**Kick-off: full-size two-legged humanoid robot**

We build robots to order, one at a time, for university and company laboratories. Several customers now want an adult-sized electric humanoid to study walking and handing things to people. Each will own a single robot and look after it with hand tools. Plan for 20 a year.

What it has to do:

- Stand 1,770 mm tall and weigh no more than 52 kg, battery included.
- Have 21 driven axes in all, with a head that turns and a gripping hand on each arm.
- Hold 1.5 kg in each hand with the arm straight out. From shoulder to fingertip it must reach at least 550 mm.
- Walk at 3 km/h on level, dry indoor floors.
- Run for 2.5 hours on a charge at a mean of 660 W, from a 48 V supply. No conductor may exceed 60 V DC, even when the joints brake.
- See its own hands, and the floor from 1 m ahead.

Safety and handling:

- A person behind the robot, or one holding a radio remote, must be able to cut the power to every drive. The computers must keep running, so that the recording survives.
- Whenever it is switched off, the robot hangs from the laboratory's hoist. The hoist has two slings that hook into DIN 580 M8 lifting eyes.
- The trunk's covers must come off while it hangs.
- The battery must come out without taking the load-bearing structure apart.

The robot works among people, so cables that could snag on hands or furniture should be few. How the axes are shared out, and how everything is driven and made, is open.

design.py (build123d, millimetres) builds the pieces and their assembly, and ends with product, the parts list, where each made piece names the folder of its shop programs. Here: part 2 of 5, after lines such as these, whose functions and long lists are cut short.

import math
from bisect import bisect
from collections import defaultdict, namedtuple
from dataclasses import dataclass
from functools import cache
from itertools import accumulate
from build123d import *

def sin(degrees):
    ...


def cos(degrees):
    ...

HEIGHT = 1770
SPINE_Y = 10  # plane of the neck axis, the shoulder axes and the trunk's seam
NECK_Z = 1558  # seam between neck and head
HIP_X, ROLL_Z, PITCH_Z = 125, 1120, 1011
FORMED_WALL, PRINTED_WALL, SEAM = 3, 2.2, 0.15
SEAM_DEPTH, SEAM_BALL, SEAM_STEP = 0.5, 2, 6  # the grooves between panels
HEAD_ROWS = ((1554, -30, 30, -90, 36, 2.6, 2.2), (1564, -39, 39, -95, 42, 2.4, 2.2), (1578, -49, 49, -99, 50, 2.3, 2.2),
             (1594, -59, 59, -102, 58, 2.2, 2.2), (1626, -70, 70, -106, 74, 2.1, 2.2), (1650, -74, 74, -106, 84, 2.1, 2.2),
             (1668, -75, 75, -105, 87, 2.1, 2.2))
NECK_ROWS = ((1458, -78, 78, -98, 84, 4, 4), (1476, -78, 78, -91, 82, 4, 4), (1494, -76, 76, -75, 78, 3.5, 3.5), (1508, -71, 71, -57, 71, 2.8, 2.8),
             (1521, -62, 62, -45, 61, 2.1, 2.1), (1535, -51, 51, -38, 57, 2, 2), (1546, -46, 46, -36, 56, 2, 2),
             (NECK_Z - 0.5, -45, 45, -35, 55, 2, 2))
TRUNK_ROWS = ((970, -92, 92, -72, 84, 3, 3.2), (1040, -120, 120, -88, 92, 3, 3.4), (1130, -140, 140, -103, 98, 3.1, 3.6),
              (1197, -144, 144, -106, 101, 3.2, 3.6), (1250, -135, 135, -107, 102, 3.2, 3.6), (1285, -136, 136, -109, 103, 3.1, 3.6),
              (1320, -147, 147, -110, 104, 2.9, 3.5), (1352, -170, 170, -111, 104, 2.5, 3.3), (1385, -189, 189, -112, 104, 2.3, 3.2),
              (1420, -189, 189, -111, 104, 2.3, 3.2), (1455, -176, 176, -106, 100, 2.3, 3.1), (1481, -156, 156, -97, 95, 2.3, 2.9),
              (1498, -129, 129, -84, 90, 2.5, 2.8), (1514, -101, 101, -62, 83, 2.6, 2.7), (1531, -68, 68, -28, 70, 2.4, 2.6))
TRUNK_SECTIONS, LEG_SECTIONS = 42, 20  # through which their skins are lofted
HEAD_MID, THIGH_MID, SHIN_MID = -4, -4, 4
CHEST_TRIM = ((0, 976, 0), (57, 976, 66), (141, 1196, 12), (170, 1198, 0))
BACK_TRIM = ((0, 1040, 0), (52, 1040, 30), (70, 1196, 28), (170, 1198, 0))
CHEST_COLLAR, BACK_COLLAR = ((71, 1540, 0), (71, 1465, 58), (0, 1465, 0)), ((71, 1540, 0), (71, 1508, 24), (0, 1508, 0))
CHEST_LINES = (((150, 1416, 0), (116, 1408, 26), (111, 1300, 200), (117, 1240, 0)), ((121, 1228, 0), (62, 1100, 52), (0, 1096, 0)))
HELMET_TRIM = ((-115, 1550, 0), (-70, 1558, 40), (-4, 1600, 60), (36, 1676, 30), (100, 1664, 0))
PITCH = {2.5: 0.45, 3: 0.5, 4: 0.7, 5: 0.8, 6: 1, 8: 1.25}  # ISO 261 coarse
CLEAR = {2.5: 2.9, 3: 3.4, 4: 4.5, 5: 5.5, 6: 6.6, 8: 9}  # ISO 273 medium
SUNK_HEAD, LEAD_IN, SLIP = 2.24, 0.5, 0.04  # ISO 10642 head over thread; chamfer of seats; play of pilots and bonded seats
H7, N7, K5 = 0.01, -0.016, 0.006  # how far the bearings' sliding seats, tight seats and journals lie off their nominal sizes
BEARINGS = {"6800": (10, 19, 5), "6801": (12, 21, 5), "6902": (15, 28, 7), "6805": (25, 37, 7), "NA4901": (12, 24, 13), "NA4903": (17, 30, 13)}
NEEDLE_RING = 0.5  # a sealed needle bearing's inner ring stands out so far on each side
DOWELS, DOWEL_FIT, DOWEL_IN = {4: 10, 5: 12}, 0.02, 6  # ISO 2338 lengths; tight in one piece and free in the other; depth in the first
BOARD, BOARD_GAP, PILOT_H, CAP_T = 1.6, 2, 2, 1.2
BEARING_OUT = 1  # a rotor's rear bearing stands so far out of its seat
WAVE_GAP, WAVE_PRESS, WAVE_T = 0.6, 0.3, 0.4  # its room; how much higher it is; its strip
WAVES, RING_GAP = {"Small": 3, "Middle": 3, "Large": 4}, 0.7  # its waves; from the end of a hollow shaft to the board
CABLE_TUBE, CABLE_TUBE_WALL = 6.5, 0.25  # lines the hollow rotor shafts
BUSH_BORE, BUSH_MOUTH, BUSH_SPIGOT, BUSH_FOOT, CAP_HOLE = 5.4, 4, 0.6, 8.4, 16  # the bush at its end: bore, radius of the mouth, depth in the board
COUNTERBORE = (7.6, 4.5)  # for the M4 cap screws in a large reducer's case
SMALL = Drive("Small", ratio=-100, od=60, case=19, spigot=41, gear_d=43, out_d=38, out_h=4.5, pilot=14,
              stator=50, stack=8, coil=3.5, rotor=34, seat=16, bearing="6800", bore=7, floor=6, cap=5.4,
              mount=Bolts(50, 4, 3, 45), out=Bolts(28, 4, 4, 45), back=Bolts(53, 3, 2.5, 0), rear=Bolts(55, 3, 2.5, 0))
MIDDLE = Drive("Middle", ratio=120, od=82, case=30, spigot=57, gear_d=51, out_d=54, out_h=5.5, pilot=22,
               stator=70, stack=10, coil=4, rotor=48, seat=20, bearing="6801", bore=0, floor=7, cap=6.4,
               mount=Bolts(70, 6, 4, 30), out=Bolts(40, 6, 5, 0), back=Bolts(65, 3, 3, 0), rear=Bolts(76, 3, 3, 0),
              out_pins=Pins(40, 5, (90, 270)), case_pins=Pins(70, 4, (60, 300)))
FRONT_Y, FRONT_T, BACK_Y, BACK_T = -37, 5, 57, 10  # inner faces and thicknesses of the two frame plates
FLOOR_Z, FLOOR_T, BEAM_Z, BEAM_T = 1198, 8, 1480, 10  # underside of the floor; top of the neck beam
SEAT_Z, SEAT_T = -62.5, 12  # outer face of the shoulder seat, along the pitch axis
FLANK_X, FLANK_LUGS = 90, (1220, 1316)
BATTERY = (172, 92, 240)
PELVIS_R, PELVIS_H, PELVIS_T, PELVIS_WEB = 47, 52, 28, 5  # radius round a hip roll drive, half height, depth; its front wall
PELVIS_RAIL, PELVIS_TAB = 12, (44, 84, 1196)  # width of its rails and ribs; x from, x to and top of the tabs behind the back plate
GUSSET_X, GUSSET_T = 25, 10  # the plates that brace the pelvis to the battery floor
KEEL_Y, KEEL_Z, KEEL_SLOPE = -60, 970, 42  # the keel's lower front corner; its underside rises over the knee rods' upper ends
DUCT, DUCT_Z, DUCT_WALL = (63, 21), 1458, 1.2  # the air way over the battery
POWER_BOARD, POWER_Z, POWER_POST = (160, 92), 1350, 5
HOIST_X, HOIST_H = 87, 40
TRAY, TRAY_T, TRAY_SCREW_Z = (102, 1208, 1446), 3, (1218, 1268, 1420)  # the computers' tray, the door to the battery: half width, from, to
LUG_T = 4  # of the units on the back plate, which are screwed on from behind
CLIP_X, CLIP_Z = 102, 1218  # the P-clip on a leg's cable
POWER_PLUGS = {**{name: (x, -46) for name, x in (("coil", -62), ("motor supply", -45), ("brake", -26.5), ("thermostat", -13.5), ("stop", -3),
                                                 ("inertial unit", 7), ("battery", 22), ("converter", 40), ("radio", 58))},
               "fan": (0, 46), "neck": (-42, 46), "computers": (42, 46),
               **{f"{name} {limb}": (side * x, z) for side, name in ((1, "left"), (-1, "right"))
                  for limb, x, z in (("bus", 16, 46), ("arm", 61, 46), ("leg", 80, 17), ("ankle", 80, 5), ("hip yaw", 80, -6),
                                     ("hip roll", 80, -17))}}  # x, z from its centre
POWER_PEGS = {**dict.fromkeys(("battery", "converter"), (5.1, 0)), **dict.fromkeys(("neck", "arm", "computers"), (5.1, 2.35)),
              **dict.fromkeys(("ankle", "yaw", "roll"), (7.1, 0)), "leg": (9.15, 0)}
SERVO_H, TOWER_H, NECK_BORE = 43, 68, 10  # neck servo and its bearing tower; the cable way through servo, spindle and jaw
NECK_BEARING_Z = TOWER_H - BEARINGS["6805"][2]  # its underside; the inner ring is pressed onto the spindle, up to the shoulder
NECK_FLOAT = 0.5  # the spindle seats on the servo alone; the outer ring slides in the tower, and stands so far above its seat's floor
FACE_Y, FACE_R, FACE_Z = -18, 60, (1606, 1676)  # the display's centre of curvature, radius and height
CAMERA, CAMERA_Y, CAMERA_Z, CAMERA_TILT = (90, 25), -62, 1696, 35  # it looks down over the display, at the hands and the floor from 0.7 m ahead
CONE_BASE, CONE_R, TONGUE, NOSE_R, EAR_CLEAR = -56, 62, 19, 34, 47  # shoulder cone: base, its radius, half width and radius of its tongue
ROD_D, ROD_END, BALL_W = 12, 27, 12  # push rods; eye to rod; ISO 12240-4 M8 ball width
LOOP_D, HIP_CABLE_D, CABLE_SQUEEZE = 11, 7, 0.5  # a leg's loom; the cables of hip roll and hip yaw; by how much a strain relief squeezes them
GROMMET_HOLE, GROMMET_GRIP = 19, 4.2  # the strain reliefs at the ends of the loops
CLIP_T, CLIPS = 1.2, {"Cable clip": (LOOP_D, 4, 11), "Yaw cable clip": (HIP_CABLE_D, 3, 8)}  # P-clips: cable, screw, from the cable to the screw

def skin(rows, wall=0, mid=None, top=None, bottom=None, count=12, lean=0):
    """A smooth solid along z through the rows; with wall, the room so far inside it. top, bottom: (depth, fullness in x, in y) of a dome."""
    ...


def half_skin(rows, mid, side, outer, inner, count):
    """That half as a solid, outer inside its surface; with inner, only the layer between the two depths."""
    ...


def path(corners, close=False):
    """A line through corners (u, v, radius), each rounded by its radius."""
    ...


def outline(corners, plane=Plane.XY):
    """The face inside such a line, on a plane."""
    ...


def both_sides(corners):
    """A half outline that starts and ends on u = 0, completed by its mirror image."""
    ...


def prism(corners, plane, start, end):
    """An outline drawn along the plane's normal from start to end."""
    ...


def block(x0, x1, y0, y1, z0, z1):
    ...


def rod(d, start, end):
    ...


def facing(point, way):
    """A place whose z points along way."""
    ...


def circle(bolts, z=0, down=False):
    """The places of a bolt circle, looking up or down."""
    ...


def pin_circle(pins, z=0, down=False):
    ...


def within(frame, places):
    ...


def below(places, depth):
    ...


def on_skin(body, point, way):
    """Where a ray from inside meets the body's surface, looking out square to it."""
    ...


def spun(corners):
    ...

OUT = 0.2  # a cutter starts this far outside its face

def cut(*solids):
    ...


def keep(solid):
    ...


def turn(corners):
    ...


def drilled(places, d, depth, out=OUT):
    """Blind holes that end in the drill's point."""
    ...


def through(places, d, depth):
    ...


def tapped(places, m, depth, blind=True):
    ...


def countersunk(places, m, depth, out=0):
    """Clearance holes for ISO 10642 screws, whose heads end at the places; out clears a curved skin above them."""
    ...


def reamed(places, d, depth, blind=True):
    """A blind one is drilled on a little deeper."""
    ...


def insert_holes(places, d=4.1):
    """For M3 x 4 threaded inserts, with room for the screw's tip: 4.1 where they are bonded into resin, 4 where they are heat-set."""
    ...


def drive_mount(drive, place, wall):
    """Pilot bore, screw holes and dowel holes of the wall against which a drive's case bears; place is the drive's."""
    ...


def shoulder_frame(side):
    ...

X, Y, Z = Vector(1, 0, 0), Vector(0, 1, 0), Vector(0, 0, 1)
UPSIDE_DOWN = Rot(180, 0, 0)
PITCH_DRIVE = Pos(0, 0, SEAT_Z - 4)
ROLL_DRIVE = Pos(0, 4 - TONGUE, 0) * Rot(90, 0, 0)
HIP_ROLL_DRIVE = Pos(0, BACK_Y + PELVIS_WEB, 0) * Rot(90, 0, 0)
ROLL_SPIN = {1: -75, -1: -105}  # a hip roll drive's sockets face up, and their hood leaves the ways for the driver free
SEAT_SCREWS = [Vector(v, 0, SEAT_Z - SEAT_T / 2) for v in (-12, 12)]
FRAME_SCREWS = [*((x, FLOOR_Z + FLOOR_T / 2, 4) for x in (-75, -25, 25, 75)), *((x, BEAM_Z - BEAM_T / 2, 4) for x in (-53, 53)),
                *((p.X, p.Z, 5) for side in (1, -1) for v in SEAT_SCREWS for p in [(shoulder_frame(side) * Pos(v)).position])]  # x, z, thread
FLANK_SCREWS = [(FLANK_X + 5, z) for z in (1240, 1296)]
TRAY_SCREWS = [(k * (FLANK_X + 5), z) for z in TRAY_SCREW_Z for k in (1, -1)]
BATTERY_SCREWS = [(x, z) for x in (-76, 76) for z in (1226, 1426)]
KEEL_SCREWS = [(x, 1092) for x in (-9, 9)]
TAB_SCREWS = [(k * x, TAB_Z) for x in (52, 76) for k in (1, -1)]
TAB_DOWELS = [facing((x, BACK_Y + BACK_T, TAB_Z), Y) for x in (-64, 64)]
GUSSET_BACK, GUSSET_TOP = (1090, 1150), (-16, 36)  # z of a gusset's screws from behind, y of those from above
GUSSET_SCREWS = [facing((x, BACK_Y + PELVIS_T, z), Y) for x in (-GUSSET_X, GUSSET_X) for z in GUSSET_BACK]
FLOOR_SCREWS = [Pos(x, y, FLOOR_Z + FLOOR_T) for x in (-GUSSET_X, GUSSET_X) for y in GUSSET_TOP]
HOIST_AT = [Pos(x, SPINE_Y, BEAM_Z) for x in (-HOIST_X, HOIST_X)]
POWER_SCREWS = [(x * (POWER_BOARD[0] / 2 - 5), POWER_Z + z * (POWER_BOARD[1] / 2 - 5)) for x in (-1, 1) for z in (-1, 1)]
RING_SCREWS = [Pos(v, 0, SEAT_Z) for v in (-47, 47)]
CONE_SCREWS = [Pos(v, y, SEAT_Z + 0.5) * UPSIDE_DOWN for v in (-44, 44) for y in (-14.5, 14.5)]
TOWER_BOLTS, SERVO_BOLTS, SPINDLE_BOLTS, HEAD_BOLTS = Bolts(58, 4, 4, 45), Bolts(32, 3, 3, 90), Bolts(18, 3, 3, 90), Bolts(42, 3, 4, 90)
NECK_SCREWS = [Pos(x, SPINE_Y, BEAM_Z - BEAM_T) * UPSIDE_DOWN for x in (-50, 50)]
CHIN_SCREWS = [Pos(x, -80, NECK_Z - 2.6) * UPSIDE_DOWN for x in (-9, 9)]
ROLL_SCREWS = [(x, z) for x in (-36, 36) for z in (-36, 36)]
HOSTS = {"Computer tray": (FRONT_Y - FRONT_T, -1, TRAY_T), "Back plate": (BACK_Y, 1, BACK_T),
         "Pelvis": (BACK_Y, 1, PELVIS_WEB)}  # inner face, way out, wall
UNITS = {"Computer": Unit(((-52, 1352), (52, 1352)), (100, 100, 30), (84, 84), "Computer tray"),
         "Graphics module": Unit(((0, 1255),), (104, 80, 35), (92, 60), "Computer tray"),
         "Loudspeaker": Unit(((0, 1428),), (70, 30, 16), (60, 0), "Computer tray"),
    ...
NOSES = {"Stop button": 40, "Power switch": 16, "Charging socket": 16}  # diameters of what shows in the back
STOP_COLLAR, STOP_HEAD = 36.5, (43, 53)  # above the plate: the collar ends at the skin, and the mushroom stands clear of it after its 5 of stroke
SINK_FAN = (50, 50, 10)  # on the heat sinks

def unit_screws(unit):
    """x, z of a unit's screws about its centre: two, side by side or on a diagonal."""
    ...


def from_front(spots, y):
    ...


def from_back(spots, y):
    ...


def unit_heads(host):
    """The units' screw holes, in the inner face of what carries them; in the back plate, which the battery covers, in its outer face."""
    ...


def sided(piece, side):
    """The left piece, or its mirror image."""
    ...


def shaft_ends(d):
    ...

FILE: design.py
def make_rotor_shaft(d):
    """Of austenitic steel, which leaves the field of the encoder's magnet to the chip; the rotor has its own iron ring."""
    (top, end), j, collar, rear = shaft_ends(d), d.journal / 2, d.shaft / 2 + 1.2, d.z_rear + BEARING_OUT
    # Cable bore, or the magnet's pocket
    inside = ((d.bore / 2, end, 0.3), (d.bore / 2, top, 0.3)) if d.bore else ((3.05, end), (3.05, end + 3), (0, end + 3), (0, top))
    with BuildPart() as shaft:
        turn(((j, top, LEAD_IN), (j, d.z_floor), (collar, d.z_floor), (collar, d.z_floor - 1), (d.seat / 2 + 1.5, d.z_floor - 1, 0.3),
              (d.seat / 2 + 1.5, d.z_stack), (d.seat / 2 - SLIP / 2, d.z_stack), (d.seat / 2 - SLIP / 2, rear + 1, LEAD_IN),
              (collar, rear + 1), (collar, rear), (j, rear), (j, end, 0.3), *inside))
        cut(block(d.flat, d.shaft, -d.shaft, d.shaft, 2.5 - d.case, top + 1))
    return shaft.part


def make_cable_tube():
    """Bonded into the reducer's output, it turns with the joint, keeps the grease in and the cables off the rotor shaft."""
    d = SMALL
    top, end = d.out_h - PILOT_H - 0.5, d.z_board - BOARD + BUSH_SPIGOT + 0.4
    with BuildPart() as tube:
        with BuildSketch(Plane.XY.offset(end)):
            Circle(CABLE_TUBE / 2)
            Circle(CABLE_TUBE / 2 - CABLE_TUBE_WALL, mode=Mode.SUBTRACT)
        extrude(amount=top - end)
    return tube.part


def make_cable_bush():
    """Caught between board and cap, it stands still. It is narrower than the cable tube, and leads the loom out over a rounded mouth."""
    d = SMALL
    r, top, ceiling = BUSH_BORE / 2, d.z_board - BOARD, d.z_end + CAP_T
    spigot, neck, flange = d.bore / 2 - 0.1, CAP_HOLE / 2 - 0.05, CAP_HOLE / 2 + 1.5
    with BuildPart() as bush:
        turn(((r, top + BUSH_SPIGOT, 0.2), (spigot, top + BUSH_SPIGOT, 0.2), (spigot, top), (BUSH_FOOT / 2, top), (BUSH_FOOT / 2, ceiling + 1),
              (flange, ceiling + 1, 0.2), (flange, ceiling), (neck, ceiling), (neck, d.z_end, 0.4), (r, d.z_end, -BUSH_MOUTH)))
    return bush.part


def make_driver_board(d):
    with BuildPart() as board:
        with BuildSketch():
            Circle(d.od / 2)
            with PolarLocations(d.rear.circle / 2, d.rear.count):
                Circle(d.rear.m / 2 + 0.1, mode=Mode.SUBTRACT)
            with Locations((0, -d.lead.position.Y)), GridLocations(d.lead_holes[0], 1, 3, 1):
                Circle(d.lead_holes[1] / 2, mode=Mode.SUBTRACT)
            with Locations((d.sense.position.X, -d.sense.position.Y)):
                Circle(1.5, mode=Mode.SUBTRACT)
            if d.bore:
                Circle(d.bore / 2, mode=Mode.SUBTRACT)
        extrude(amount=BOARD)
    return board.part


# ---------------------------------------------------------------- drives: bought pieces
def thread_depth(m):
    return 2 * m + 2


def threads(places, m, depth=None):
    """The tapped holes of a bought unit, for its entry in the product."""
    return [{"male": False, "d": m, "pitch": PITCH[m], "from": list(p.position), "to": list((p * Pos(0, 0, -(depth or thread_depth(m)))).position)}
            for p in places]


def cut_threads(places, m, depth=None):
    cut(*(p * rod(m, (0, 0, 0), (0, 0, -(depth or thread_depth(m)))) for p in places))


def flange_depth(d):
    return thread_depth(d.out.m) + 1.5 - d.out_h


def make_reducer_case(d):
    """Ring gear or circular spline, with the outer ring of the crossed-roller bearing."""
    lip = ((d.out_d / 2 + 0.05, 2), (d.spigot / 2, 2, 0.4), (d.spigot / 2, 0)) if d.spigot else ((d.out_d / 2 + 0.05, 0),)
    with BuildPart() as case:
        turn((*lip, (d.od / 2, 0, 0.6), (d.od / 2, -d.case, 0.6), (d.nose / 2, -d.case, 0.4), (d.nose / 2, 2 - d.case), (d.gear_d / 2, 2 - d.case),
              (d.gear_d / 2, -flange_depth(d) - 0.05), (d.out_d / 2 + 0.05, -flange_depth(d) - 0.05)))
        if d.mount:
            countersunk(circle(d.back), d.back.m, d.case)
            cut_threads(circle(d.mount), d.mount.m)
        else:
            through(circle(d.back), CLEAR[d.back.m], d.case)
            through(circle(d.back), COUNTERBORE[0], COUNTERBORE[1] - OUT)
        if d.case_pins:
            reamed(case_dowels(d), d.case_pins.d + SLIP, DOWEL_IN)
    return case.part


def case_dowels(d):
    return pin_circle(d.case_pins) if d.mount else pin_circle(d.case_pins, -d.case, down=True)


def sun_d(d):
    return d.gear_d - 2 if d.bore else d.shaft + 5


def make_reducer_output(d):
    """Output flange, with the flexspline or with the carrier and its planets."""
    low, foot, hole = -flange_depth(d), 3 - d.case, (CABLE_TUBE + SLIP) / 2 if d.bore else 0
    with BuildPart() as output:
        turn(((d.pilot / 2, d.out_h, 0.3), (d.out_d / 2, d.out_h, 0.4), (d.out_d / 2, low), (hole, low), (hole, d.out_h - PILOT_H - 0.5),
              (d.pilot / 2, d.out_h - PILOT_H - 0.5)))
        if d.bore:
            add(spun(((10, low), (12, low), (12, low - 0.5), (d.gear_d / 2 - 0.1, low - 0.5), (d.gear_d / 2 - 0.1, foot),
                      (sun_d(d) / 2 + 0.1, foot), (sun_d(d) / 2 + 0.1, low - 1.3), (10, low - 1.3))))
        else:
            with Locations((0, 0, foot)), PolarLocations((d.gear_d + sun_d(d)) / 4, 3):
                Cylinder((d.gear_d - sun_d(d)) / 4 - 0.1, low - foot, align=(Align.CENTER, Align.CENTER, Align.MIN))
        cut_threads(circle(d.out, d.out_h), d.out.m)
        if d.out_pins:
            reamed(pin_circle(d.out_pins, d.out_h), d.out_pins.d + SLIP, DOWEL_IN)
    return output.part


def make_reducer_input(d):
    """Wave generator or sun gear. It slides on by hand; the flat in its bore takes the torque, and retaining compound fills the play."""
    r = (d.journal + SLIP) / 2
    with BuildPart() as hub:
        turn(((r, 3 - d.case, LEAD_IN), (sun_d(d) / 2, 3 - d.case), (sun_d(d) / 2, shaft_ends(d)[0]), (r, shaft_ends(d)[0])))
        add(rod(d.shaft + 1, (0, 0, 3 - d.case), (0, 0, shaft_ends(d)[0])) & block(d.flat + 0.02, d.shaft, -d.shaft, d.shaft, -d.case, 0))
    return hub.part


def make_stator(d):
    r, inner, top, low = d.stator / 2 - SLIP / 2, d.rotor / 2 + 0.5, d.z_stack, d.z_stack - d.stack
    with BuildPart() as stator:
        turn(((inner, top), (inner + 1, top), (inner + 1, top + d.coil, 1), (r - 2.2, top + d.coil, 1), (r - 2.2, top), (r, top, 0.2), (r, low),
              (r - 2.2, low), (r - 2.2, low - d.coil, 1), (inner + 1, low - d.coil, 1), (inner + 1, low), (inner, low)))
    return stator.part


def make_rotor(d):
    with BuildPart() as rotor:
        turn(((d.seat / 2, d.z_stack, 0.4), (d.rotor / 2, d.z_stack), (d.rotor / 2, d.z_stack - d.stack), (d.seat / 2, d.z_stack - d.stack)))
    return rotor.part


def make_bearing_ring(name, outer):
    bore_d, od, width = BEARINGS[name]
    split, out = (bore_d + 0.32 * (od - bore_d)) / 2, NEEDLE_RING * name.startswith("NA")
    with BuildPart() as ring:
        turn(((split + 0.05, 0), (od / 2, 0, 0.3), (od / 2, width, 0.3), (split + 0.05, width)) if outer
             else ((bore_d / 2, -out, 0.3), (split, -out), (split, width + out), (bore_d / 2, width + out, 0.3)))
    return ring.part


def make_wave_washer(d):
    """Preloads the rotor's bearings, whose outer rings slide in their seats."""
    rise, waves = WAVE_GAP + WAVE_PRESS - WAVE_T, WAVES[d.name]
    angles = [360 * k / (8 * waves) for k in range(8 * waves)]
    rims = [Edge.make_spline([Vector(r * cos(a), r * sin(a), rise * (1 - cos(waves * a)) / 2) for a in angles], periodic=True)
            for r in (d.race / 2 - 1.5, d.race / 2 - 0.15)]
    with BuildPart() as washer:
        add(Solid.extrude(Face.make_surface_from_curves(*rims), (0, 0, WAVE_T)))
    return washer.part


def make_ring(inside, outside, height):
    """A plain ring or disc that stands on z = 0."""
    with BuildPart() as ring:
        turn(((inside / 2, 0), (outside / 2, 0, 0.2), (outside / 2, height, 0.2), (inside / 2, height)))
    return ring.part


# ---------------------------------------------------------------- standard parts
def make_screw(standard, m, length):
    key = {2.5: 1.5, 3: 2, 4: 2.5, 5: 3, 6: 4, 8: 5}.get(m, 0) * (1.25 if standard == "ISO4762" else 1)
    r = m / 2
    shank = ((r, 0.1 * m - length), (0.8 * r, -length), (0, -length))
    head = {"ISO10642": ((0, 0), (SUNK_HEAD * r, 0), (r, r - SUNK_HEAD * r)),
            "ISO4762": ((0, m), (0.75 * m + 0.3, m), (0.75 * m + 0.5, m - 0.2), (0.75 * m + 0.5, 0), (r, 0)),
            "ISO7380": ((0, 0.55 * m), (0.4 * m, 0.55 * m), (0.75 * m, 0.3 * m), (0.875 * m + 0.2 * (m < 6), 0.08 * m),
                        (0.875 * m + 0.2 * (m < 6), 0), (r, 0)),
            "TAPPING": ((0, 2.4), (1.8, 2.4), (2.75, 1.3), (2.75, 0), (r, 0))}[standard]
    with BuildPart() as screw:
        add(spun((*head, *(shank if key else ((r, 2.3 - length), (0.3, -length), (0, -length))))))
        with BuildSketch(Plane.XY.offset(head[0][1])):
            RegularPolygon((key or 1.8) / 2, 6, major_radius=False)
        extrude(amount=-0.4 * m, mode=Mode.SUBTRACT)
    return screw.part


def make_insert():
    with BuildPart() as insert:
        turn(((1.5, 0), (2, 0), (2, -4), (1.5, -4)))
    return insert.part


def make_dowel(d):
    with BuildPart() as dowel:
        turn(((0, 0), (d / 2, 0, 0.1 * d), (d / 2, DOWELS[d], 0.1 * d), (0, DOWELS[d])))
    return dowel.part


def make_hoist_pillar():
    """A hexagon pillar with a stud below and a thread for the lifting eye above."""
    with BuildPart() as pillar:
        with BuildSketch():
            RegularPolygon(6.5, 6, major_radius=False, rotation=30)
        extrude(amount=HOIST_H)
        turn(((0, 0), (4, 0), (4, -BEAM_T, 0.8), (0, -BEAM_T)))
        cut_threads([Pos(0, 0, HOIST_H)], 8)
    return pillar.part


def make_lock_nut():
    with BuildPart() as nut:
        with BuildSketch():
            RegularPolygon(6.5, 6, major_radius=False)
            Circle(4, mode=Mode.SUBTRACT)
        extrude(amount=4)
    return nut.part


def make_rod_end():
    """ISO 12240-4 M8, male: the eye's axis is x, the shank points to -z."""
    with BuildPart() as eye:
        add(rod(24, (-4.5, 0, 0), (4.5, 0, 0)))
        add(rod(8, (0, 0, -10), (0, 0, -42)))
        Sphere(8, rotation=(0, 90, 0), mode=Mode.SUBTRACT)
    return eye.part


def make_rod_ball():
    with BuildPart() as ball:
        Sphere(7.97, rotation=(0, 90, 0))
        Box(BALL_W, 20, 20, mode=Mode.INTERSECT)
        cut(rod(8.02, (-9, 0, 0), (9, 0, 0)))
        chamfer(ball.edges().filter_by(GeomType.CIRCLE).sort_by(SortBy.RADIUS)[:2], LEAD_IN)
    return ball.part


def make_cable_clip(piece):
    """A P-clip that lies on z = 0 round a cable along y; its screw is at -x."""
    d, m, tab = CLIPS[piece]
    r = d / 2 + CLIP_T
    with BuildPart() as clip:
        add([rod(2 * r, (0, -5, r), (0, 5, r)), block(-tab - m - 1, 0, -5, 5, 0, 2 * CLIP_T)])
        cut(rod(d, (0, -6, r), (0, 6, r)), rod(CLEAR[m], (-tab, 0, -1), (-tab, 0, 3)))
    return clip.part


def make_grommet():
    """A split strain relief bushing. Its halves are squeezed onto the loom with pliers, and the hole keeps them so once the barb is through."""
    r, grip = GROMMET_HOLE / 2, (LOOP_D - CABLE_SQUEEZE) / 2
    with BuildPart() as grommet:
        turn(((grip, 2.2, 1), (r + 1, 2.2, 0.8), (r + 1, 0.2), (r, 0.2), (r, -GROMMET_GRIP), (r + 0.4, -GROMMET_GRIP), (r - 0.4, -GROMMET_GRIP - 2),
              (grip, -GROMMET_GRIP - 2, 1)))
    return grommet.part


# ---------------------------------------------------------------- trunk: frame
def wing():
    """Corners x, z of a frame plate where it takes the shoulder seat."""
    return [(p.X, p.Z, 3) for v in (20, -20) for p in [(shoulder_frame(1) * Pos(v, 0, SEAT_Z - 1)).position]]


def windows(shapes, y0, y1):
    """Windows through a frame plate, each with its mirror image unless it lies on the centre line."""
    for x0, x1, z0, z1 in shapes:
        for k in (1, -1) if x0 > 0 else (1,):
            cut(prism((((x0 + x1) / 2 * k, z0), (k * x1, z0, 8), (k * x1, z1, 8), (k * x0, z1, 8), (k * x0, z0, 8)), Plane.XZ, -y1, -y0))


DUCT_WINDOW = (-DUCT[0] / 2 - 0.5, DUCT[0] / 2 + 0.5, DUCT_Z - DUCT[1] / 2 - 0.5, DUCT_Z + DUCT[1] / 2 + 0.5)


def make_back_plate():
    y1, low = BACK_Y + BACK_T, ROLL_Z + PELVIS_H + 1
    with BuildPart() as plate:
        add(prism(both_sides(((0, low), (88, low, 8), (104, 1200, 20), (104, 1350, 30), *wing(), (60, BEAM_Z, 8), (0, BEAM_Z))), Plane.XZ, -y1, -BACK_Y))
        windows(((-67, 67, 1274, 1404), (40, 64, 1412, 1460), DUCT_WINDOW, (-62, 62, 1212, 1246), (76, 93, 1322, 1378), (100, 140, 1390, 1426)),
                BACK_Y, y1)
        for m in (4, 5):
            countersunk(from_back([(x, z) for x, z, size in FRAME_SCREWS if size == m], y1), m, BACK_T)
        countersunk(from_back(BATTERY_SCREWS, y1), 5, BACK_T)
        tapped(unit_heads("Back plate"), 3, BACK_T, blind=False)
        through(from_back([(k * x, z) for x, z in FLANK_SCREWS for k in (1, -1)], y1), CLEAR[3], BACK_T)
        tapped(from_back(POWER_SCREWS, y1), 3, BACK_T, blind=False)
        tapped(from_back([(k * (CLIP_X - CLIPS["Cable clip"][2]), CLIP_Z) for k in (1, -1)], y1), 4, BACK_T, blind=False)
        tapped(from_back(TAB_SCREWS, y1), 5, BACK_T, blind=False)
        reamed(TAB_DOWELS, 5 - DOWEL_FIT, BACK_T, blind=False)
    return plate.part


def make_pelvis():
    """A deep ribbed beam with a drum round each hip roll drive. Its tabs hold it to the back plate, and two gussets to the battery floor."""
    web, y1, low, top, taper = BACK_Y + PELVIS_WEB, BACK_Y + PELVIS_T, ROLL_Z - PELVIS_H, ROLL_Z + PELVIS_H, 12
    apex, (x0, x1, tab), rib = HIP_X + PELVIS_R / sin(taper), PELVIS_TAB, PELVIS_RAIL / 2
    bend, bay = apex - PELVIS_H * cos(taper) / sin(taper), (low + PELVIS_RAIL, top - PELVIS_RAIL)
    with BuildPart() as pelvis:
        add(prism(both_sides(((0, low), (bend, low, 30), (apex, ROLL_Z, PELVIS_R), (bend, top, 30), (x1, top, 8), (x1, tab, 6), (x0, tab, 6),
                              (x0, top, 8), (0, top))), Plane.XZ, -y1, -BACK_Y))
        cut(*(block(-HIP_X, HIP_X, y, y + BACK_T, top, tab) for y in (BACK_Y, BACK_Y + 2 * BACK_T)))
        windows(((rib - GUSSET_X, GUSSET_X - rib, *bay), (GUSSET_X + rib, 73, *bay)), web, y1)
        windows(((rib - GUSSET_X, GUSSET_X - rib, KEEL_SCREWS[0][1] + 10, bay[1]),), BACK_Y, web)
        for side in (1, -1):
            hip = Pos(side * HIP_X, 0, ROLL_Z)
            cut(*(hip * rod(14, (x, BACK_Y, z), (x, y1, z)) for x, z in ROLL_SCREWS))  # ways for the driver
            cut(hip * rod(MIDDLE.od + 0.4, (0, web, 0), (0, y1, 0)))
            drive_mount(MIDDLE, hip * HIP_ROLL_DRIVE * Rot(0, 0, ROLL_SPIN[side]), PELVIS_WEB)
        countersunk(GUSSET_SCREWS, 5, PELVIS_T)
        countersunk(from_back(TAB_SCREWS, BACK_Y + 2 * BACK_T), 5, BACK_T)
        reamed([p * Pos(0, 0, BACK_T) for p in TAB_DOWELS], 5 + DOWEL_FIT, BACK_T, blind=False)
        countersunk(unit_heads("Pelvis"), 3, PELVIS_WEB)
        through(from_back(KEEL_SCREWS, web), CLEAR[3], PELVIS_WEB)
    return pelvis.part


def make_pelvis_gusset():
    foot, front = GUSSET_BACK[0] - 10, GUSSET_TOP[0] - 12
    with BuildPart() as gusset:
        with BuildSketch(Plane.YZ):
            add(outline(((BACK_Y, foot), (BACK_Y, FLOOR_Z), (front, FLOOR_Z), (front, FLOOR_Z - 14, 8), (BACK_Y - 14, foot, 8))))
            add(outline(((38, 1145), (38, 1179, 6), (-5, 1179, 6), (38, 1116, 6))), mode=Mode.SUBTRACT)
        extrude(amount=GUSSET_T / 2, both=True)
        tapped(from_back([(0, z) for z in GUSSET_BACK], BACK_Y), 5, 13)
        tapped([Pos(0, y, FLOOR_Z) for y in GUSSET_TOP], 5, 13)
    return gusset.part

def make_front_plate():
    """A frame through which the battery slides out, while the trunk stays whole."""
    y0 = FRONT_Y - FRONT_T
    with BuildPart() as plate:
        add(prism(both_sides(((0, FLOOR_Z - 2), (104, FLOOR_Z - 2, 6), (104, 1350, 30), *wing(), (60, BEAM_Z, 8), (0, BEAM_Z))), Plane.XZ, -FRONT_Y,
                  -y0))
        w, low, top = BATTERY[0] / 2 + 1, FLOOR_Z + FLOOR_T - 0.3, DUCT_WINDOW[2]
        cut(prism(both_sides(((0, low), (w, low, 5), (w, top, 5), (DUCT_WINDOW[1], top), (DUCT_WINDOW[1], DUCT_WINDOW[3], 8), (0, DUCT_WINDOW[3]))),
                  Plane.XZ, -FRONT_Y, -y0))
        windows(((106, 138, 1392, 1422),), y0, FRONT_Y)
        through(from_front([(x, z) for x, z, _ in FRAME_SCREWS if z < low], y0), CLEAR[4], FRONT_T)
        for m in (4, 5):
            countersunk(from_front([(x, z) for x, z, size in FRAME_SCREWS if size == m and z > low], y0), m, FRONT_T)
        tapped(from_front(TRAY_SCREWS, y0), 4, FRONT_T, blind=False)
        through(from_front([(k * x, z) for x, z in FLANK_SCREWS for k in (1, -1)], y0), CLEAR[3], FRONT_T)
    return plate.part


def make_computer_tray():
    (half, low, top), y1 = TRAY, FRONT_Y - FRONT_T
    y0 = y1 - TRAY_T
    with BuildPart() as tray:
        add(prism(both_sides(((0, low), (half, low, 6), (half, top, 6), (0, top))), Plane.XZ, -y1, -y0))
        windows(((-38, 38, 1218, 1296), (54, 86, 1218, 1298), (18, 86, 1316, 1388), (40, 86, 1402, 1436)), y0, y1)
        countersunk(unit_heads("Computer tray"), 3, TRAY_T)
        through(from_front(TRAY_SCREWS, y0), CLEAR[4], TRAY_T)
        through(from_front([(k * x, z) for x, z in FLANK_SCREWS for k in (1, -1)], y0), 7, TRAY_T)  # for the heads of the flanks' screws
    return tray.part


def cross_screws(z):
    """Tapped holes in both ends of a member between the frame plates."""
    spots = [(x, h) for x, h, m in FRAME_SCREWS if h == z]
    tapped(from_front(spots, FRONT_Y), 4, 12)
    tapped(from_back(spots, BACK_Y), 4, 12)


IMU_SCREWS = [Pos(x, SPINE_Y, FLOOR_Z + FLOOR_T) for x in (-14, 14)]


def make_battery_floor():
    with BuildPart() as floor:
        add(block(-88, 88, FRONT_Y, BACK_Y, FLOOR_Z, FLOOR_Z + FLOOR_T))
        with BuildSketch(Plane.XY.offset(FLOOR_Z)):
            with Locations((-57, SPINE_Y), (57, SPINE_Y)):
                RectangleRounded(46, 56, 8)
        extrude(amount=FLOOR_T, mode=Mode.SUBTRACT)
        countersunk(IMU_SCREWS, 3, FLOOR_T)
        countersunk(FLOOR_SCREWS, 5, FLOOR_T)
        cross_screws(FLOOR_Z + FLOOR_T / 2)
    return floor.part


def make_neck_beam():
    neck = Pos(0, SPINE_Y, BEAM_Z)
    with BuildPart() as beam:
        tip, y0, y1 = HOIST_X + 11, SPINE_Y - 12, SPINE_Y + 12  # the ears for the hoist pillars
        add(prism(both_sides(((0, FRONT_Y), (58, FRONT_Y), (58, y0, 8), (tip, y0, 8), (tip, y1, 8), (58, y1, 8), (58, BACK_Y), (0, BACK_Y))), Plane.XY,
                  BEAM_Z - BEAM_T, BEAM_Z))
        tapped(HOIST_AT, 8, BEAM_T, blind=False)
        cut(*(prism(((0, y0), (42, y0, 6), (42, y1, 6), (-42, y1, 6), (-42, y0, 6)), Plane.XY, BEAM_Z - BEAM_T, BEAM_Z)
              for y0, y1 in ((FRONT_Y + 6, FRONT_Y + 19), (BACK_Y - 19, BACK_Y - 6))))
        through([neck], 16, BEAM_T)  # cables
        tapped(within(neck, circle(TOWER_BOLTS)), 4, BEAM_T, blind=False)
        countersunk(within(neck, circle(SERVO_BOLTS, -BEAM_T, down=True)), 3, BEAM_T)
        through(NECK_SCREWS, CLEAR[3], BEAM_T)
        cross_screws(BEAM_Z - BEAM_T / 2)
    return beam.part


def make_shoulder_seat():
    """Spans the frame plates and carries the shoulder pitch drive."""
    y, low = BACK_Y - SPINE_Y, SEAT_Z - SEAT_T
    with BuildPart() as piece:
        half = ((0, -y), (19, -y), (19, -31, 8), (38, -9, 8), (54, -7, 3), (54, 7, 3), (38, 9, 8), (19, 31, 8), (19, y), (0, y))
        add(prism(both_sides(half), Plane.XY, low, SEAT_Z))
        add(rod(70, (0, 0, low), (0, 0, SEAT_Z)))
        cut(rod(SMALL.od + 0.4, (0, 0, low), PITCH_DRIVE.position),
            *(block(*sorted((k * 41, k * 60)), -15, 15, SEAT_Z - 2.5, SEAT_Z) for k in (1, -1)))
        drive_mount(SMALL, PITCH_DRIVE, 4)
        tapped(below(RING_SCREWS, 2.5), 3, SEAT_T - 2.5, blind=False)
        tapped([facing(v + Y * k * y, Y * k) for v in SEAT_SCREWS for k in (1, -1)], 5, 13)
    return piece.part


def trunk_skin(half, outer=0, inner=None):
    return half_skin(TRUNK_ROWS, SPINE_Y, half, outer, inner, TRUNK_SECTIONS)


@cache
def trunk_screws(half, side):
    return [on_skin(trunk_skin(half), (0, SPINE_Y + 11 * half, z), X * side) * Pos(0, 0, -0.3) for z in FLANK_LUGS]


def make_flank(side):
    """Holds the edges of chest and back."""
    with BuildPart() as flank:
        add(block(FLANK_X, FLANK_X + 10, FRONT_Y, BACK_Y, FLANK_LUGS[0] - 7, FLANK_LUGS[1] + 10))
        cut(block(FLANK_X, FLANK_X + 10, FRONT_Y + 16, BACK_Y - 16, FLANK_LUGS[0] + 12, FLANK_LUGS[1] - 12))
        for half in (-1, 1):
            for z in FLANK_LUGS:
                add(trunk_skin(half, FORMED_WALL + 0.05) & block(FLANK_X + 1, 200, *sorted((SPINE_Y + 3 * half, SPINE_Y + 19 * half)), z - 6, z + 9))
            insert_holes(below(trunk_screws(half, 1), FORMED_WALL), 4)
        drilled(from_front(FLANK_SCREWS, FRONT_Y) + from_back(FLANK_SCREWS, BACK_Y), 2.3, 13)
        drilled(from_front([(FLANK_X + 5, z) for z in TRAY_SCREW_Z[:2]], FRONT_Y), 5, 1)  # room for the tips of the tray's screws
    return sided(flank, side)


def make_keel():
    """The dark underside of the trunk, between the hips."""
    with BuildPart() as keel:
        for wall, mode in ((0, Mode.ADD), (PRINTED_WALL, Mode.SUBTRACT)):
            top, front, back = 1150 + wall, KEEL_Y + wall, BACK_Y - wall
            low, high = (KEEL_Z + ((y - KEEL_Y) * sin(KEEL_SLOPE) + wall) / cos(KEEL_SLOPE) for y in (front, back))
            side = prism(((front, top), (front, low, 18 - wall), (back, high, 6 - wall), (back, top)), Plane.YZ, -60, 60)
            add(side & prism(both_sides(((0, 984 + wall), (30 - wall, 984 + wall, 20 - wall), (46 - wall, top), (0, top))), Plane.XZ, -80, 80),
                mode=mode)
        way = GUSSET_T / 2 + 0.5  # the back wall is open for the gussets and the inertial unit's cable
        cut(*(block(x - way, x + way, 0, BACK_Y, GUSSET_BACK[0] - 11, 1160) for x in (-GUSSET_X, GUSSET_X)),
            block(-GUSSET_X, GUSSET_X, 0, BACK_Y, KEEL_SCREWS[0][1] + 10, 1160))
        add([rod(9, (x, BACK_Y - 1, z), (x, BACK_Y - 12, z)) for x, z in KEEL_SCREWS])
        insert_holes(from_back(KEEL_SCREWS, BACK_Y))
    return keel.part


def make_air_duct():
    """The fan draws the computers' air through it, from the chest over the battery. Its tray carries the fan."""
    fan, y1 = UNITS["Fan"], BACK_Y + BACK_T
    (_, z), = fan.spots
    with BuildPart() as duct:
        for wall, mode in ((0, Mode.ADD), (DUCT_WALL, Mode.SUBTRACT)):
            with BuildSketch(Plane.XZ.offset(-y1 - wall)):
                with Locations((0, z)):
                    RectangleRounded(DUCT[0] - 2 * wall, fan.size[1] - 2 * wall, 4 - wall)
            extrude(amount=-fan.lift, mode=mode)
            with BuildSketch(Plane.XZ.offset(-y1 - wall)):
                with Locations((0, DUCT_Z)):
                    RectangleRounded(DUCT[0] - 2 * wall, DUCT[1] - 2 * wall, 7.5 - wall)
            extrude(amount=y1 - FRONT_Y + FRONT_T - 1 + wall, mode=mode)
        add([block(*sorted((u - math.copysign(4, u), math.copysign(DUCT[0] / 2 - 1, u))), y1 + 1, y1 + fan.lift, z + v - 3.4, z + v + 4)
             for u, v in unit_screws(fan)])
        through(from_back([(u, z + v) for u, v in unit_screws(fan)], y1 + fan.lift), CLEAR[3], fan.lift)
        cut(rod(18, (0, SPINE_Y, DUCT_Z), (0, SPINE_Y, BEAM_Z)), rod(8, (0, 30, DUCT_Z), (-DUCT[0], 30, DUCT_Z)))  # cables to the neck
    return duct.part


# ---------------------------------------------------------------- trunk: shells
def trunk_trim(half):
    """Outline of the chest (half -1) or the back, seen from the front."""
    low, high = ((shoulder_frame(1) * Pos(v, 0, SEAT_Z - 0.6)).position for v in (90, -110))
    lower, collar = (CHEST_TRIM, CHEST_COLLAR) if half < 0 else (BACK_TRIM, BACK_COLLAR)
    return both_sides((*lower, (low.X, low.Z), (high.X, high.Z), (high.X, collar[0][1]), *collar))


def seam_on(body, corners, half=-1):
    """Axis of a round groove in a body's front (half -1) or back, along a line that is seen from there. It runs out at both ends."""
    line = Plane.XZ * path(corners)
    steps = round(line.length / SEAM_STEP)
    heights = [SEAM_BALL / 2 + 0.2, *[SEAM_BALL / 2 - SEAM_DEPTH] * (steps - 1), SEAM_BALL / 2 + 0.2]
    return Edge.make_spline([(on_skin(body, line @ (k / steps), Y * half) * Pos(0, 0, height)).position for k, height in enumerate(heights)])


def cut_seams(seams):
    for seam in seams:
        steps = round(seam.length / SEAM_STEP)
        places = [(seam @ (k / steps), seam % (k / steps)) for k in range(steps + 1)]
        cut(Solid.make_loft([Wire.make_circle(SEAM_BALL / 2, Plane(at, x_dir=way * way.Y - Y, z_dir=way)) for at, way in places]))


@cache
def chest_seams():
    """They part the chest's panels: one on each flank, and the U over the belly."""
    flank, belly = CHEST_LINES
    return [seam_on(trunk_skin(-1), corners)
            for corners in (flank, tuple((-x, z, r) for x, z, r in flank), (*belly[:-1], *((-x, z, r) for x, z, r in belly[-2::-1])))]


BACK_NOTCH, BACK_NOTCH_AT = (60, 13), (98, 1197)  # in the back's lower edge, for each hip roll cable: length, width; x, z
VENTS = [(0, z, 64) for z in range(1416, 1470, 10)] + [(0, z, 64) for z in (1125, 1135, 1145, 1155)]  # x, z, length


def panel_seam(line, half, ground):
    """A groove 1.2 wide along a line that is seen from the front, down to the solid under the skin."""
    cut(Solid.extrude(Plane.XZ * Face(path(line).offset_2d(0.6)), Y * 150 * half) - ground)


def hoist_holes():
    """Each shell has half of the holes for the collars of the lifting eyes"""
    through([p * Pos(0, 0, HOIST_H + 10) for p in HOIST_AT], 21, 26)


def make_chest():
    with BuildPart() as chest:
        add(trunk_skin(-1, 0, FORMED_WALL))
        keep(prism(trunk_trim(-1), Plane.XZ, SEAM - SPINE_Y, 150))
        cut_seams(chest_seams())
        countersunk(trunk_screws(-1, 1) + trunk_screws(-1, -1), 3, FORMED_WALL + 0.5, out=0.6)
        hoist_holes()
    return chest.part


def back_openings():
    with BuildSketch(Plane.XZ) as openings:
        for x, z, length in VENTS:
            with Locations((x, z)):
                SlotOverall(length, 5)
        for name, d in NOSES.items():
            with Locations(*UNITS[name].spots):
                Circle(d / 2 + 1.5)
        with Locations((0, BACK_NOTCH_AT[1])), GridLocations(2 * BACK_NOTCH_AT[0], 1, 2, 1):
            SlotOverall(*BACK_NOTCH, rotation=90)
    return openings.sketch


def make_back():
    with BuildPart() as back:
        add(trunk_skin(1, 0, FORMED_WALL))
        keep(prism(trunk_trim(1), Plane.XZ, -150, -SEAM - SPINE_Y))
        extrude(back_openings(), amount=150, dir=Y, mode=Mode.SUBTRACT)
        countersunk(trunk_screws(1, 1) + trunk_screws(1, -1), 3, FORMED_WALL + 0.5, out=0.6)
        hoist_holes()
    return back.part


def make_shoulder_ring():
    with BuildPart() as ring:
        turn(((57, SEAT_Z - 0.5), (66, SEAT_Z - 0.5), (66, CONE_BASE - 1, -2), (57, CONE_BASE - 1)))
        add([block(*sorted((k * 41.3, k * 59)), -7, 7, SEAT_Z - 2.5, SEAT_Z) for k in (1, -1)])
        countersunk(RING_SCREWS, 3, 2.5)
    return ring.part


def make_neck_cover():
    with BuildPart() as cover:
        add(skin(NECK_ROWS, 0, SPINE_Y, count=14))
        add(skin(NECK_ROWS, PRINTED_WALL, SPINE_Y, count=14) - block(-90, 90, -8, 28, BEAM_Z, BEAM_Z + 12), mode=Mode.SUBTRACT)
        cut(block(-40, 40, -9, 29, BEAM_Z - 1, BEAM_Z + 13), block(-90, 90, FRONT_Y - FRONT_T - 1, 120, 1440, BEAM_Z),
            block(-90, 90, BACK_Y - 1, 120, 1440, BEAM_Z + 1))
        insert_holes(below(NECK_SCREWS, BEAM_T))
        cut(*(rod(9, (x, FRONT_Y, z), (x, -99, z)) for x, z, _ in FRAME_SCREWS if z == BEAM_Z - BEAM_T / 2))  # ways for the driver, under the chest
        cut(*(rod(2, (x, -40, 1509), (x, -70, 1509)) for x in (-8, -4, 0, 4, 8)))  # sound holes
    return cover.part


# ---------------------------------------------------------------- electronics
def make_unit(name):
    """A bought box that stands on z = 0, with cooling fins and their fan, a fan's throat, a mushroom head or a round nose."""
    unit = UNITS[name]
    w, h, t = unit.size
    with BuildPart() as box:
        with BuildSketch():
            RectangleRounded(w, h, 4)
        extrude(amount=t)
        if name in ("Computer", "Graphics module", "Converter"):
            with Locations((0, 0, t)), GridLocations(8, 1, int(w / 8) - 2, 1):
                Box(5, h, t / 2, mode=Mode.SUBTRACT)
        if name in ("Computer", "Graphics module"):
            with BuildSketch(Plane.XY.offset(t)):
                RectangleRounded(*SINK_FAN[:2], 4)
                Circle(SINK_FAN[0] / 2 - 2, mode=Mode.SUBTRACT)
                Circle(11)
            extrude(amount=SINK_FAN[2])
        if name == "Fan":
            add(spun(((12, 0), (28, 0), (28, t), (12, t))) - block(-30, 30, -1.5, 1.5, 0, 3), mode=Mode.SUBTRACT)
        if name == "Stop button":
            r = NOSES[name] / 2
            turn(((0, t), (r, t), (r, STOP_COLLAR, 0.5), (11, STOP_COLLAR), (11, STOP_HEAD[0]), (r, STOP_HEAD[0]), (r, STOP_HEAD[1], -5), (0, STOP_HEAD[1])))
        elif name in NOSES:
            turn(((0, t), (NOSES[name] / 2, t), (NOSES[name] / 2, 33, 0.5), (0, 33)))
        if unit.host == "Back plate":
            add([p * rod(7.6, (0, 0, 0), (0, 0, -LUG_T)) for p in unit_threads(name)])
            cut(*(p * spun(((0, 1), (CLEAR[3] / 2, 1), (CLEAR[3] / 2, -LUG_T), (3.2, -LUG_T), (3.2, -t - 1), (0, -t - 1))) for p in unit_threads(name)))
        else:
            cut_threads(unit_threads(name), 3)
    return box.part


def unit_threads(name):
    return [Pos(-u * HOSTS[UNITS[name].host][1], v, 0) * UPSIDE_DOWN for u, v in unit_screws(UNITS[name])]


def make_battery():
    w, d, h = BATTERY
    with BuildPart() as pack:
        add(block(-w / 2, w / 2, BACK_Y - d, BACK_Y, FLOOR_Z + FLOOR_T, FLOOR_Z + FLOOR_T + h))
        fillet(pack.edges().filter_by(Axis.Y), 5)
        cut_threads(from_back(BATTERY_SCREWS, BACK_Y), 5)
    return pack.part


def make_inertial_unit():
    with BuildPart() as unit:
        add(block(-18.5, 18.5, SPINE_Y - 18, SPINE_Y + 18, FLOOR_Z - 11, FLOOR_Z))
        cut_threads(below(IMU_SCREWS, FLOOR_T), 3)
    return unit.part


def plug_way(name):
    """The way that a socket at the power board's edge faces."""
    x, z = POWER_PLUGS[name]
    return X * math.copysign(1, x) if abs(x) == POWER_BOARD[0] / 2 else Z * math.copysign(1, z)


def make_power_board():
    with BuildPart() as board:
        with BuildSketch():
            RectangleRounded(*POWER_BOARD, 3)
            with Locations(*((x, z - POWER_Z) for x, z in POWER_SCREWS)):
                Circle(1.6, mode=Mode.SUBTRACT)
            for name, (x, z) in POWER_PLUGS.items():
                if name.split()[-1] in POWER_PEGS:
                    (behind, aside), out = POWER_PEGS[name.split()[-1]], plug_way(name)
                    with Locations(*{(out.X * behind + out.Z * k - x, z - out.Z * behind + out.X * k) for k in (aside, -aside)}):
                        Circle(1.5, mode=Mode.SUBTRACT)
        extrude(amount=BOARD)
    return board.part


# ---------------------------------------------------------------- neck and head (neck pieces stand on the beam)
HEAD_FLOOR = NECK_Z + 0.5
SPINDLE_TOP = HEAD_FLOOR - BEAM_Z


def make_neck_servo_case():
    with BuildPart() as case:
        turn(((NECK_BORE / 2, 0), (20, 0, 0.5), (20, SERVO_H - 2, 0.5), (12.05, SERVO_H - 2), (12.05, SERVO_H - 10), (NECK_BORE / 2, SERVO_H - 10)))
        cut_threads(circle(SERVO_BOLTS, 0, down=True), 3)
    return case.part


def make_neck_servo_output():
    with BuildPart() as output:
        turn(((NECK_BORE / 2, SERVO_H - 9.95), (12, SERVO_H - 9.95), (12, SERVO_H), (NECK_BORE / 2, SERVO_H)))
        cut_threads(circle(SPINDLE_BOLTS, SERVO_H), 3)
    return output.part


def make_neck_tower():
    race, floor = (BEARINGS["6805"][1] + H7) / 2, NECK_BEARING_Z - NECK_FLOAT
    with BuildPart() as tower:
        turn(((21, 0, LEAD_IN), (35, 0, 0.4), (35, 5, 0.4), (23.5, 5), (23.5, TOWER_H, 0.4), (race, TOWER_H, LEAD_IN), (race, floor),
              (16.5, floor), (16.5, TOWER_H - 10), (21, TOWER_H - 10)))
        countersunk(circle(TOWER_BOLTS, 5), 4, 5)
    return tower.part


def make_neck_spindle():
    journal = (BEARINGS["6805"][0] + K5) / 2
    with BuildPart() as spindle:
        turn(((NECK_BORE / 2, SERVO_H, 0.3), (12, SERVO_H, LEAD_IN), (12, TOWER_H - 9), (journal, TOWER_H - 8), (journal, TOWER_H), (14, TOWER_H),
              (14, TOWER_H + 2), (27, TOWER_H + 2, 0.4), (27, SPINDLE_TOP, 0.4), (NECK_BORE / 2, SPINDLE_TOP, 0.3)))
        countersunk(circle(SPINDLE_BOLTS, SPINDLE_TOP), 3, SPINDLE_TOP - SERVO_H)
        tapped(circle(HEAD_BOLTS, SPINDLE_TOP), 4, SPINDLE_TOP - TOWER_H - 2, blind=False)
    return spindle.part


def head_skin(wall=0):
    return skin(HEAD_ROWS, wall, HEAD_MID, (HEIGHT - HEAD_ROWS[-1][0], 2, 2), count=9)


@cache
def crown_screws():
    return [on_skin(head_skin(), (x, 0, 1680), Y) * Pos(0, 0, -0.2) for x in (-24, 24)]


def helmet(y0, y1):
    add(head_skin())
    keep(prism((*HELMET_TRIM, (100, HEIGHT + 9), (-115, HEIGHT + 9)), Plane.YZ, -99, 99) & block(-99, 99, y0, y1, HEAD_ROWS[0][0] + 0.3, HEIGHT + 5))
    cut(head_skin(PRINTED_WALL))


def make_visor():
    with BuildPart() as visor:
        helmet(-114, HEAD_MID - 0.3)
        add(head_skin(0.8) & block(-15, 15, -114, -74, NECK_Z - 2.6, HEAD_FLOOR - 0.02))  # the tab under the chin
        countersunk(CHIN_SCREWS, 3, 3.1)
    return visor.part


def make_crown():
    with BuildPart() as crown:
        helmet(HEAD_MID - 0.3 + SEAM, 99)
        countersunk(crown_screws(), 3, PRINTED_WALL + 0.3, out=0.4)
    return crown.part


MICROPHONES = [facing((side * 48, 18, 1606), X * side) for side in (1, -1)]
JAW_ROOM = tuple((max(z, HEAD_FLOOR + 3), x0 + 5, x1 - 5, front + 4.6, back - 5, *n)
                 for z, x0, x1, front, back, *n in ((1562, -36, 36, -94, 40, 2.4, 2.2), *HEAD_ROWS[2:], (1705, -70, 70, -98, 81, 2.1, 2.2)))


def make_jaw():
    """The black core of the head, from the neck up to a lap under visor and crown."""
    lap = [(y - 8, z + 19, r) for y, z, r in HELMET_TRIM[:-1]] + [(110, HELMET_TRIM[-1][1] + 22, 0)]
    with BuildPart() as jaw:
        add([head_skin(PRINTED_WALL + 0.08), rod(90, (0, SPINE_Y, 1550), (0, SPINE_Y, 1640))])
        keep(prism((*lap, (110, HEAD_FLOOR), (lap[0][0], HEAD_FLOOR)), Plane.YZ, -99, 99))
        cut(skin(JAW_ROOM, 0, HEAD_MID), rod(86, (0, SPINE_Y, HEAD_FLOOR + 3), (0, SPINE_Y, 1645)))
        add([p * rod(9, (0, 0, -PRINTED_WALL - 0.6), (0, 0, -11)) for p in crown_screws()])
        add([p * rod(8, (0, 0, -4), (0, 0, -13)) for p in CHIN_SCREWS])
        insert_holes(below(crown_screws(), PRINTED_WALL) + below(CHIN_SCREWS, 3.1), 4)
        for place in MICROPHONES:
            add(place * rod(13, (0, 0, 0), (0, 0, 10)) & head_skin(PRINTED_WALL + 1))
            cut(place * rod(9.2, (0, 0, -1), (0, 0, 4.05)), place * rod(3, (0, 0, 0), (0, 0, 20)))
        through(within(Pos(0, SPINE_Y, 0), circle(HEAD_BOLTS, HEAD_FLOOR + 3)), CLEAR[4], 3)
        through([Pos(0, SPINE_Y, HEAD_FLOOR + 3)], NECK_BORE, 3)
    return jaw.part


CAMERA_AT = Pos(0, CAMERA_Y, CAMERA_Z) * Rot(CAMERA_TILT, 0, 0)
CAMERA_THREADS = [Pos(x, 0, -CAMERA[1] / 2) * UPSIDE_DOWN for x in (-22.5, 22.5)]
CAMERA_SCREWS = within(CAMERA_AT, below(CAMERA_THREADS, -4))


def face_arc(r0, r1, z0, z1):
    return Pos(0, FACE_Y, 0) * Rot(0, 0, -130) * Solid.revolve(outline(((r0, z0), (r1, z0), (r1, z1), (r0, z1)), Plane.XZ), 80, Axis.Z)


def make_face_carrier():
    foot, (low, top), pad = HEAD_FLOOR + 3, FACE_Z, -CAMERA[1] / 2
    with BuildPart() as carrier:
        add(rod(56, (0, SPINE_Y, foot), (0, SPINE_Y, foot + 4)))
        add(prism(((-2, foot + 1), (-16, foot + 1), (FACE_Y - FACE_R + 1, low + 2), (FACE_Y - FACE_R + 1, top - 1),
                   *((p.Y, p.Z) for y in (-7, 11) for p in [(CAMERA_AT * Pos(0, y, pad - 2)).position])), Plane.YZ, -3, 3))
        add([face_arc(FACE_R - 3, FACE_R, low, top), face_arc(FACE_R - 9, FACE_R - 1, top - 4, top), CAMERA_AT * block(-30, 30, -8, 12, pad - 4, pad)])
        countersunk(within(Pos(0, SPINE_Y, 0), circle(HEAD_BOLTS, foot + 4)), 4, 4)
        through([Pos(0, SPINE_Y, foot + 4)], NECK_BORE, 4)
        through(CAMERA_SCREWS, CLEAR[3], 4)
    return carrier.part


def make_display():
    with BuildPart() as display:
        add(face_arc(FACE_R + 0.05, FACE_R + 1, FACE_Z[0] + 2, FACE_Z[1] - 2))
    return display.part


def make_camera():
    depth = CAMERA[1]
    with BuildPart() as camera:
        with BuildSketch(Plane.XZ):
            RectangleRounded(*CAMERA, 8)
        extrude(amount=depth / 2, both=True)
        add([rod(11, (x, 0, 0), (x, -depth / 2 - 1.5, 0)) for x in (-25, 0, 25)])
        cut_threads(CAMERA_THREADS, 3)
    return camera.part


# ---------------------------------------------------------------- arms
def make_shoulder_disc():
    z0, pilot = SEAT_Z + 0.5, (SMALL.pilot - SLIP) / 2
    with BuildPart() as disc:
        turn(((3.5, z0 - PILOT_H, 0.3), (pilot, z0 - PILOT_H, 0.3), (pilot, z0), (56, z0, 0.4), (56, CONE_BASE, 0.4), (25 - SLIP / 2, CONE_BASE),
              (25 - SLIP / 2, CONE_BASE + 1.5, 0.4), (21, CONE_BASE + 1.5), (21, CONE_BASE), (3.5, CONE_BASE, 1)))
        countersunk(circle(SMALL.out, CONE_BASE), 4, CONE_BASE - z0)
        countersunk(CONE_SCREWS, 4, CONE_BASE - z0)
    return disc.part


def make_shoulder_cone():
    """Turned as a cone; its nose is milled to the tongue that carries the roll drive."""
    with BuildPart() as cone:
        turn(((25, CONE_BASE, LEAD_IN), (CONE_R, CONE_BASE, 0.5), (CONE_R, CONE_BASE + 4.5), (39, -17, -40), (37, 6), (30, NOSE_R + 1),
              (0, NOSE_R + 1), (0, -34), (6, -34), (6, CONE_BASE + 7), (25, CONE_BASE + 7)))
        for k in (1, -1):  # room for the ears of the upper arm
            ear = ((80, 50), (80, -57.2), (0, -EAR_CLEAR, 0), (-EAR_CLEAR, -EAR_CLEAR + 2, 44), (-EAR_CLEAR, 50))
            cut(prism(ear, Plane.XZ, k * TONGUE, k * 70))
        nose = NOSE_R / sin(30)  # where the two flanks that run out of the nose would meet
        flank = (nose - CONE_BASE + 4) * sin(30) / cos(30)
        keep(prism(((-flank, CONE_BASE - 4), (0, nose, NOSE_R), (flank, CONE_BASE - 4)), Plane.XZ, -70, 70))
        cut(rod(SMALL.od + 0.4, ROLL_DRIVE.position, (0, 50, 0)))
        drilled([facing((0, TONGUE, -37.5), Y)], 10, TONGUE + 2)  # cable way
        drive_mount(SMALL, ROLL_DRIVE, 4)
        tapped(below(CONE_SCREWS, CONE_BASE - SEAT_Z - 0.5), 4, 8)
    return cone.part
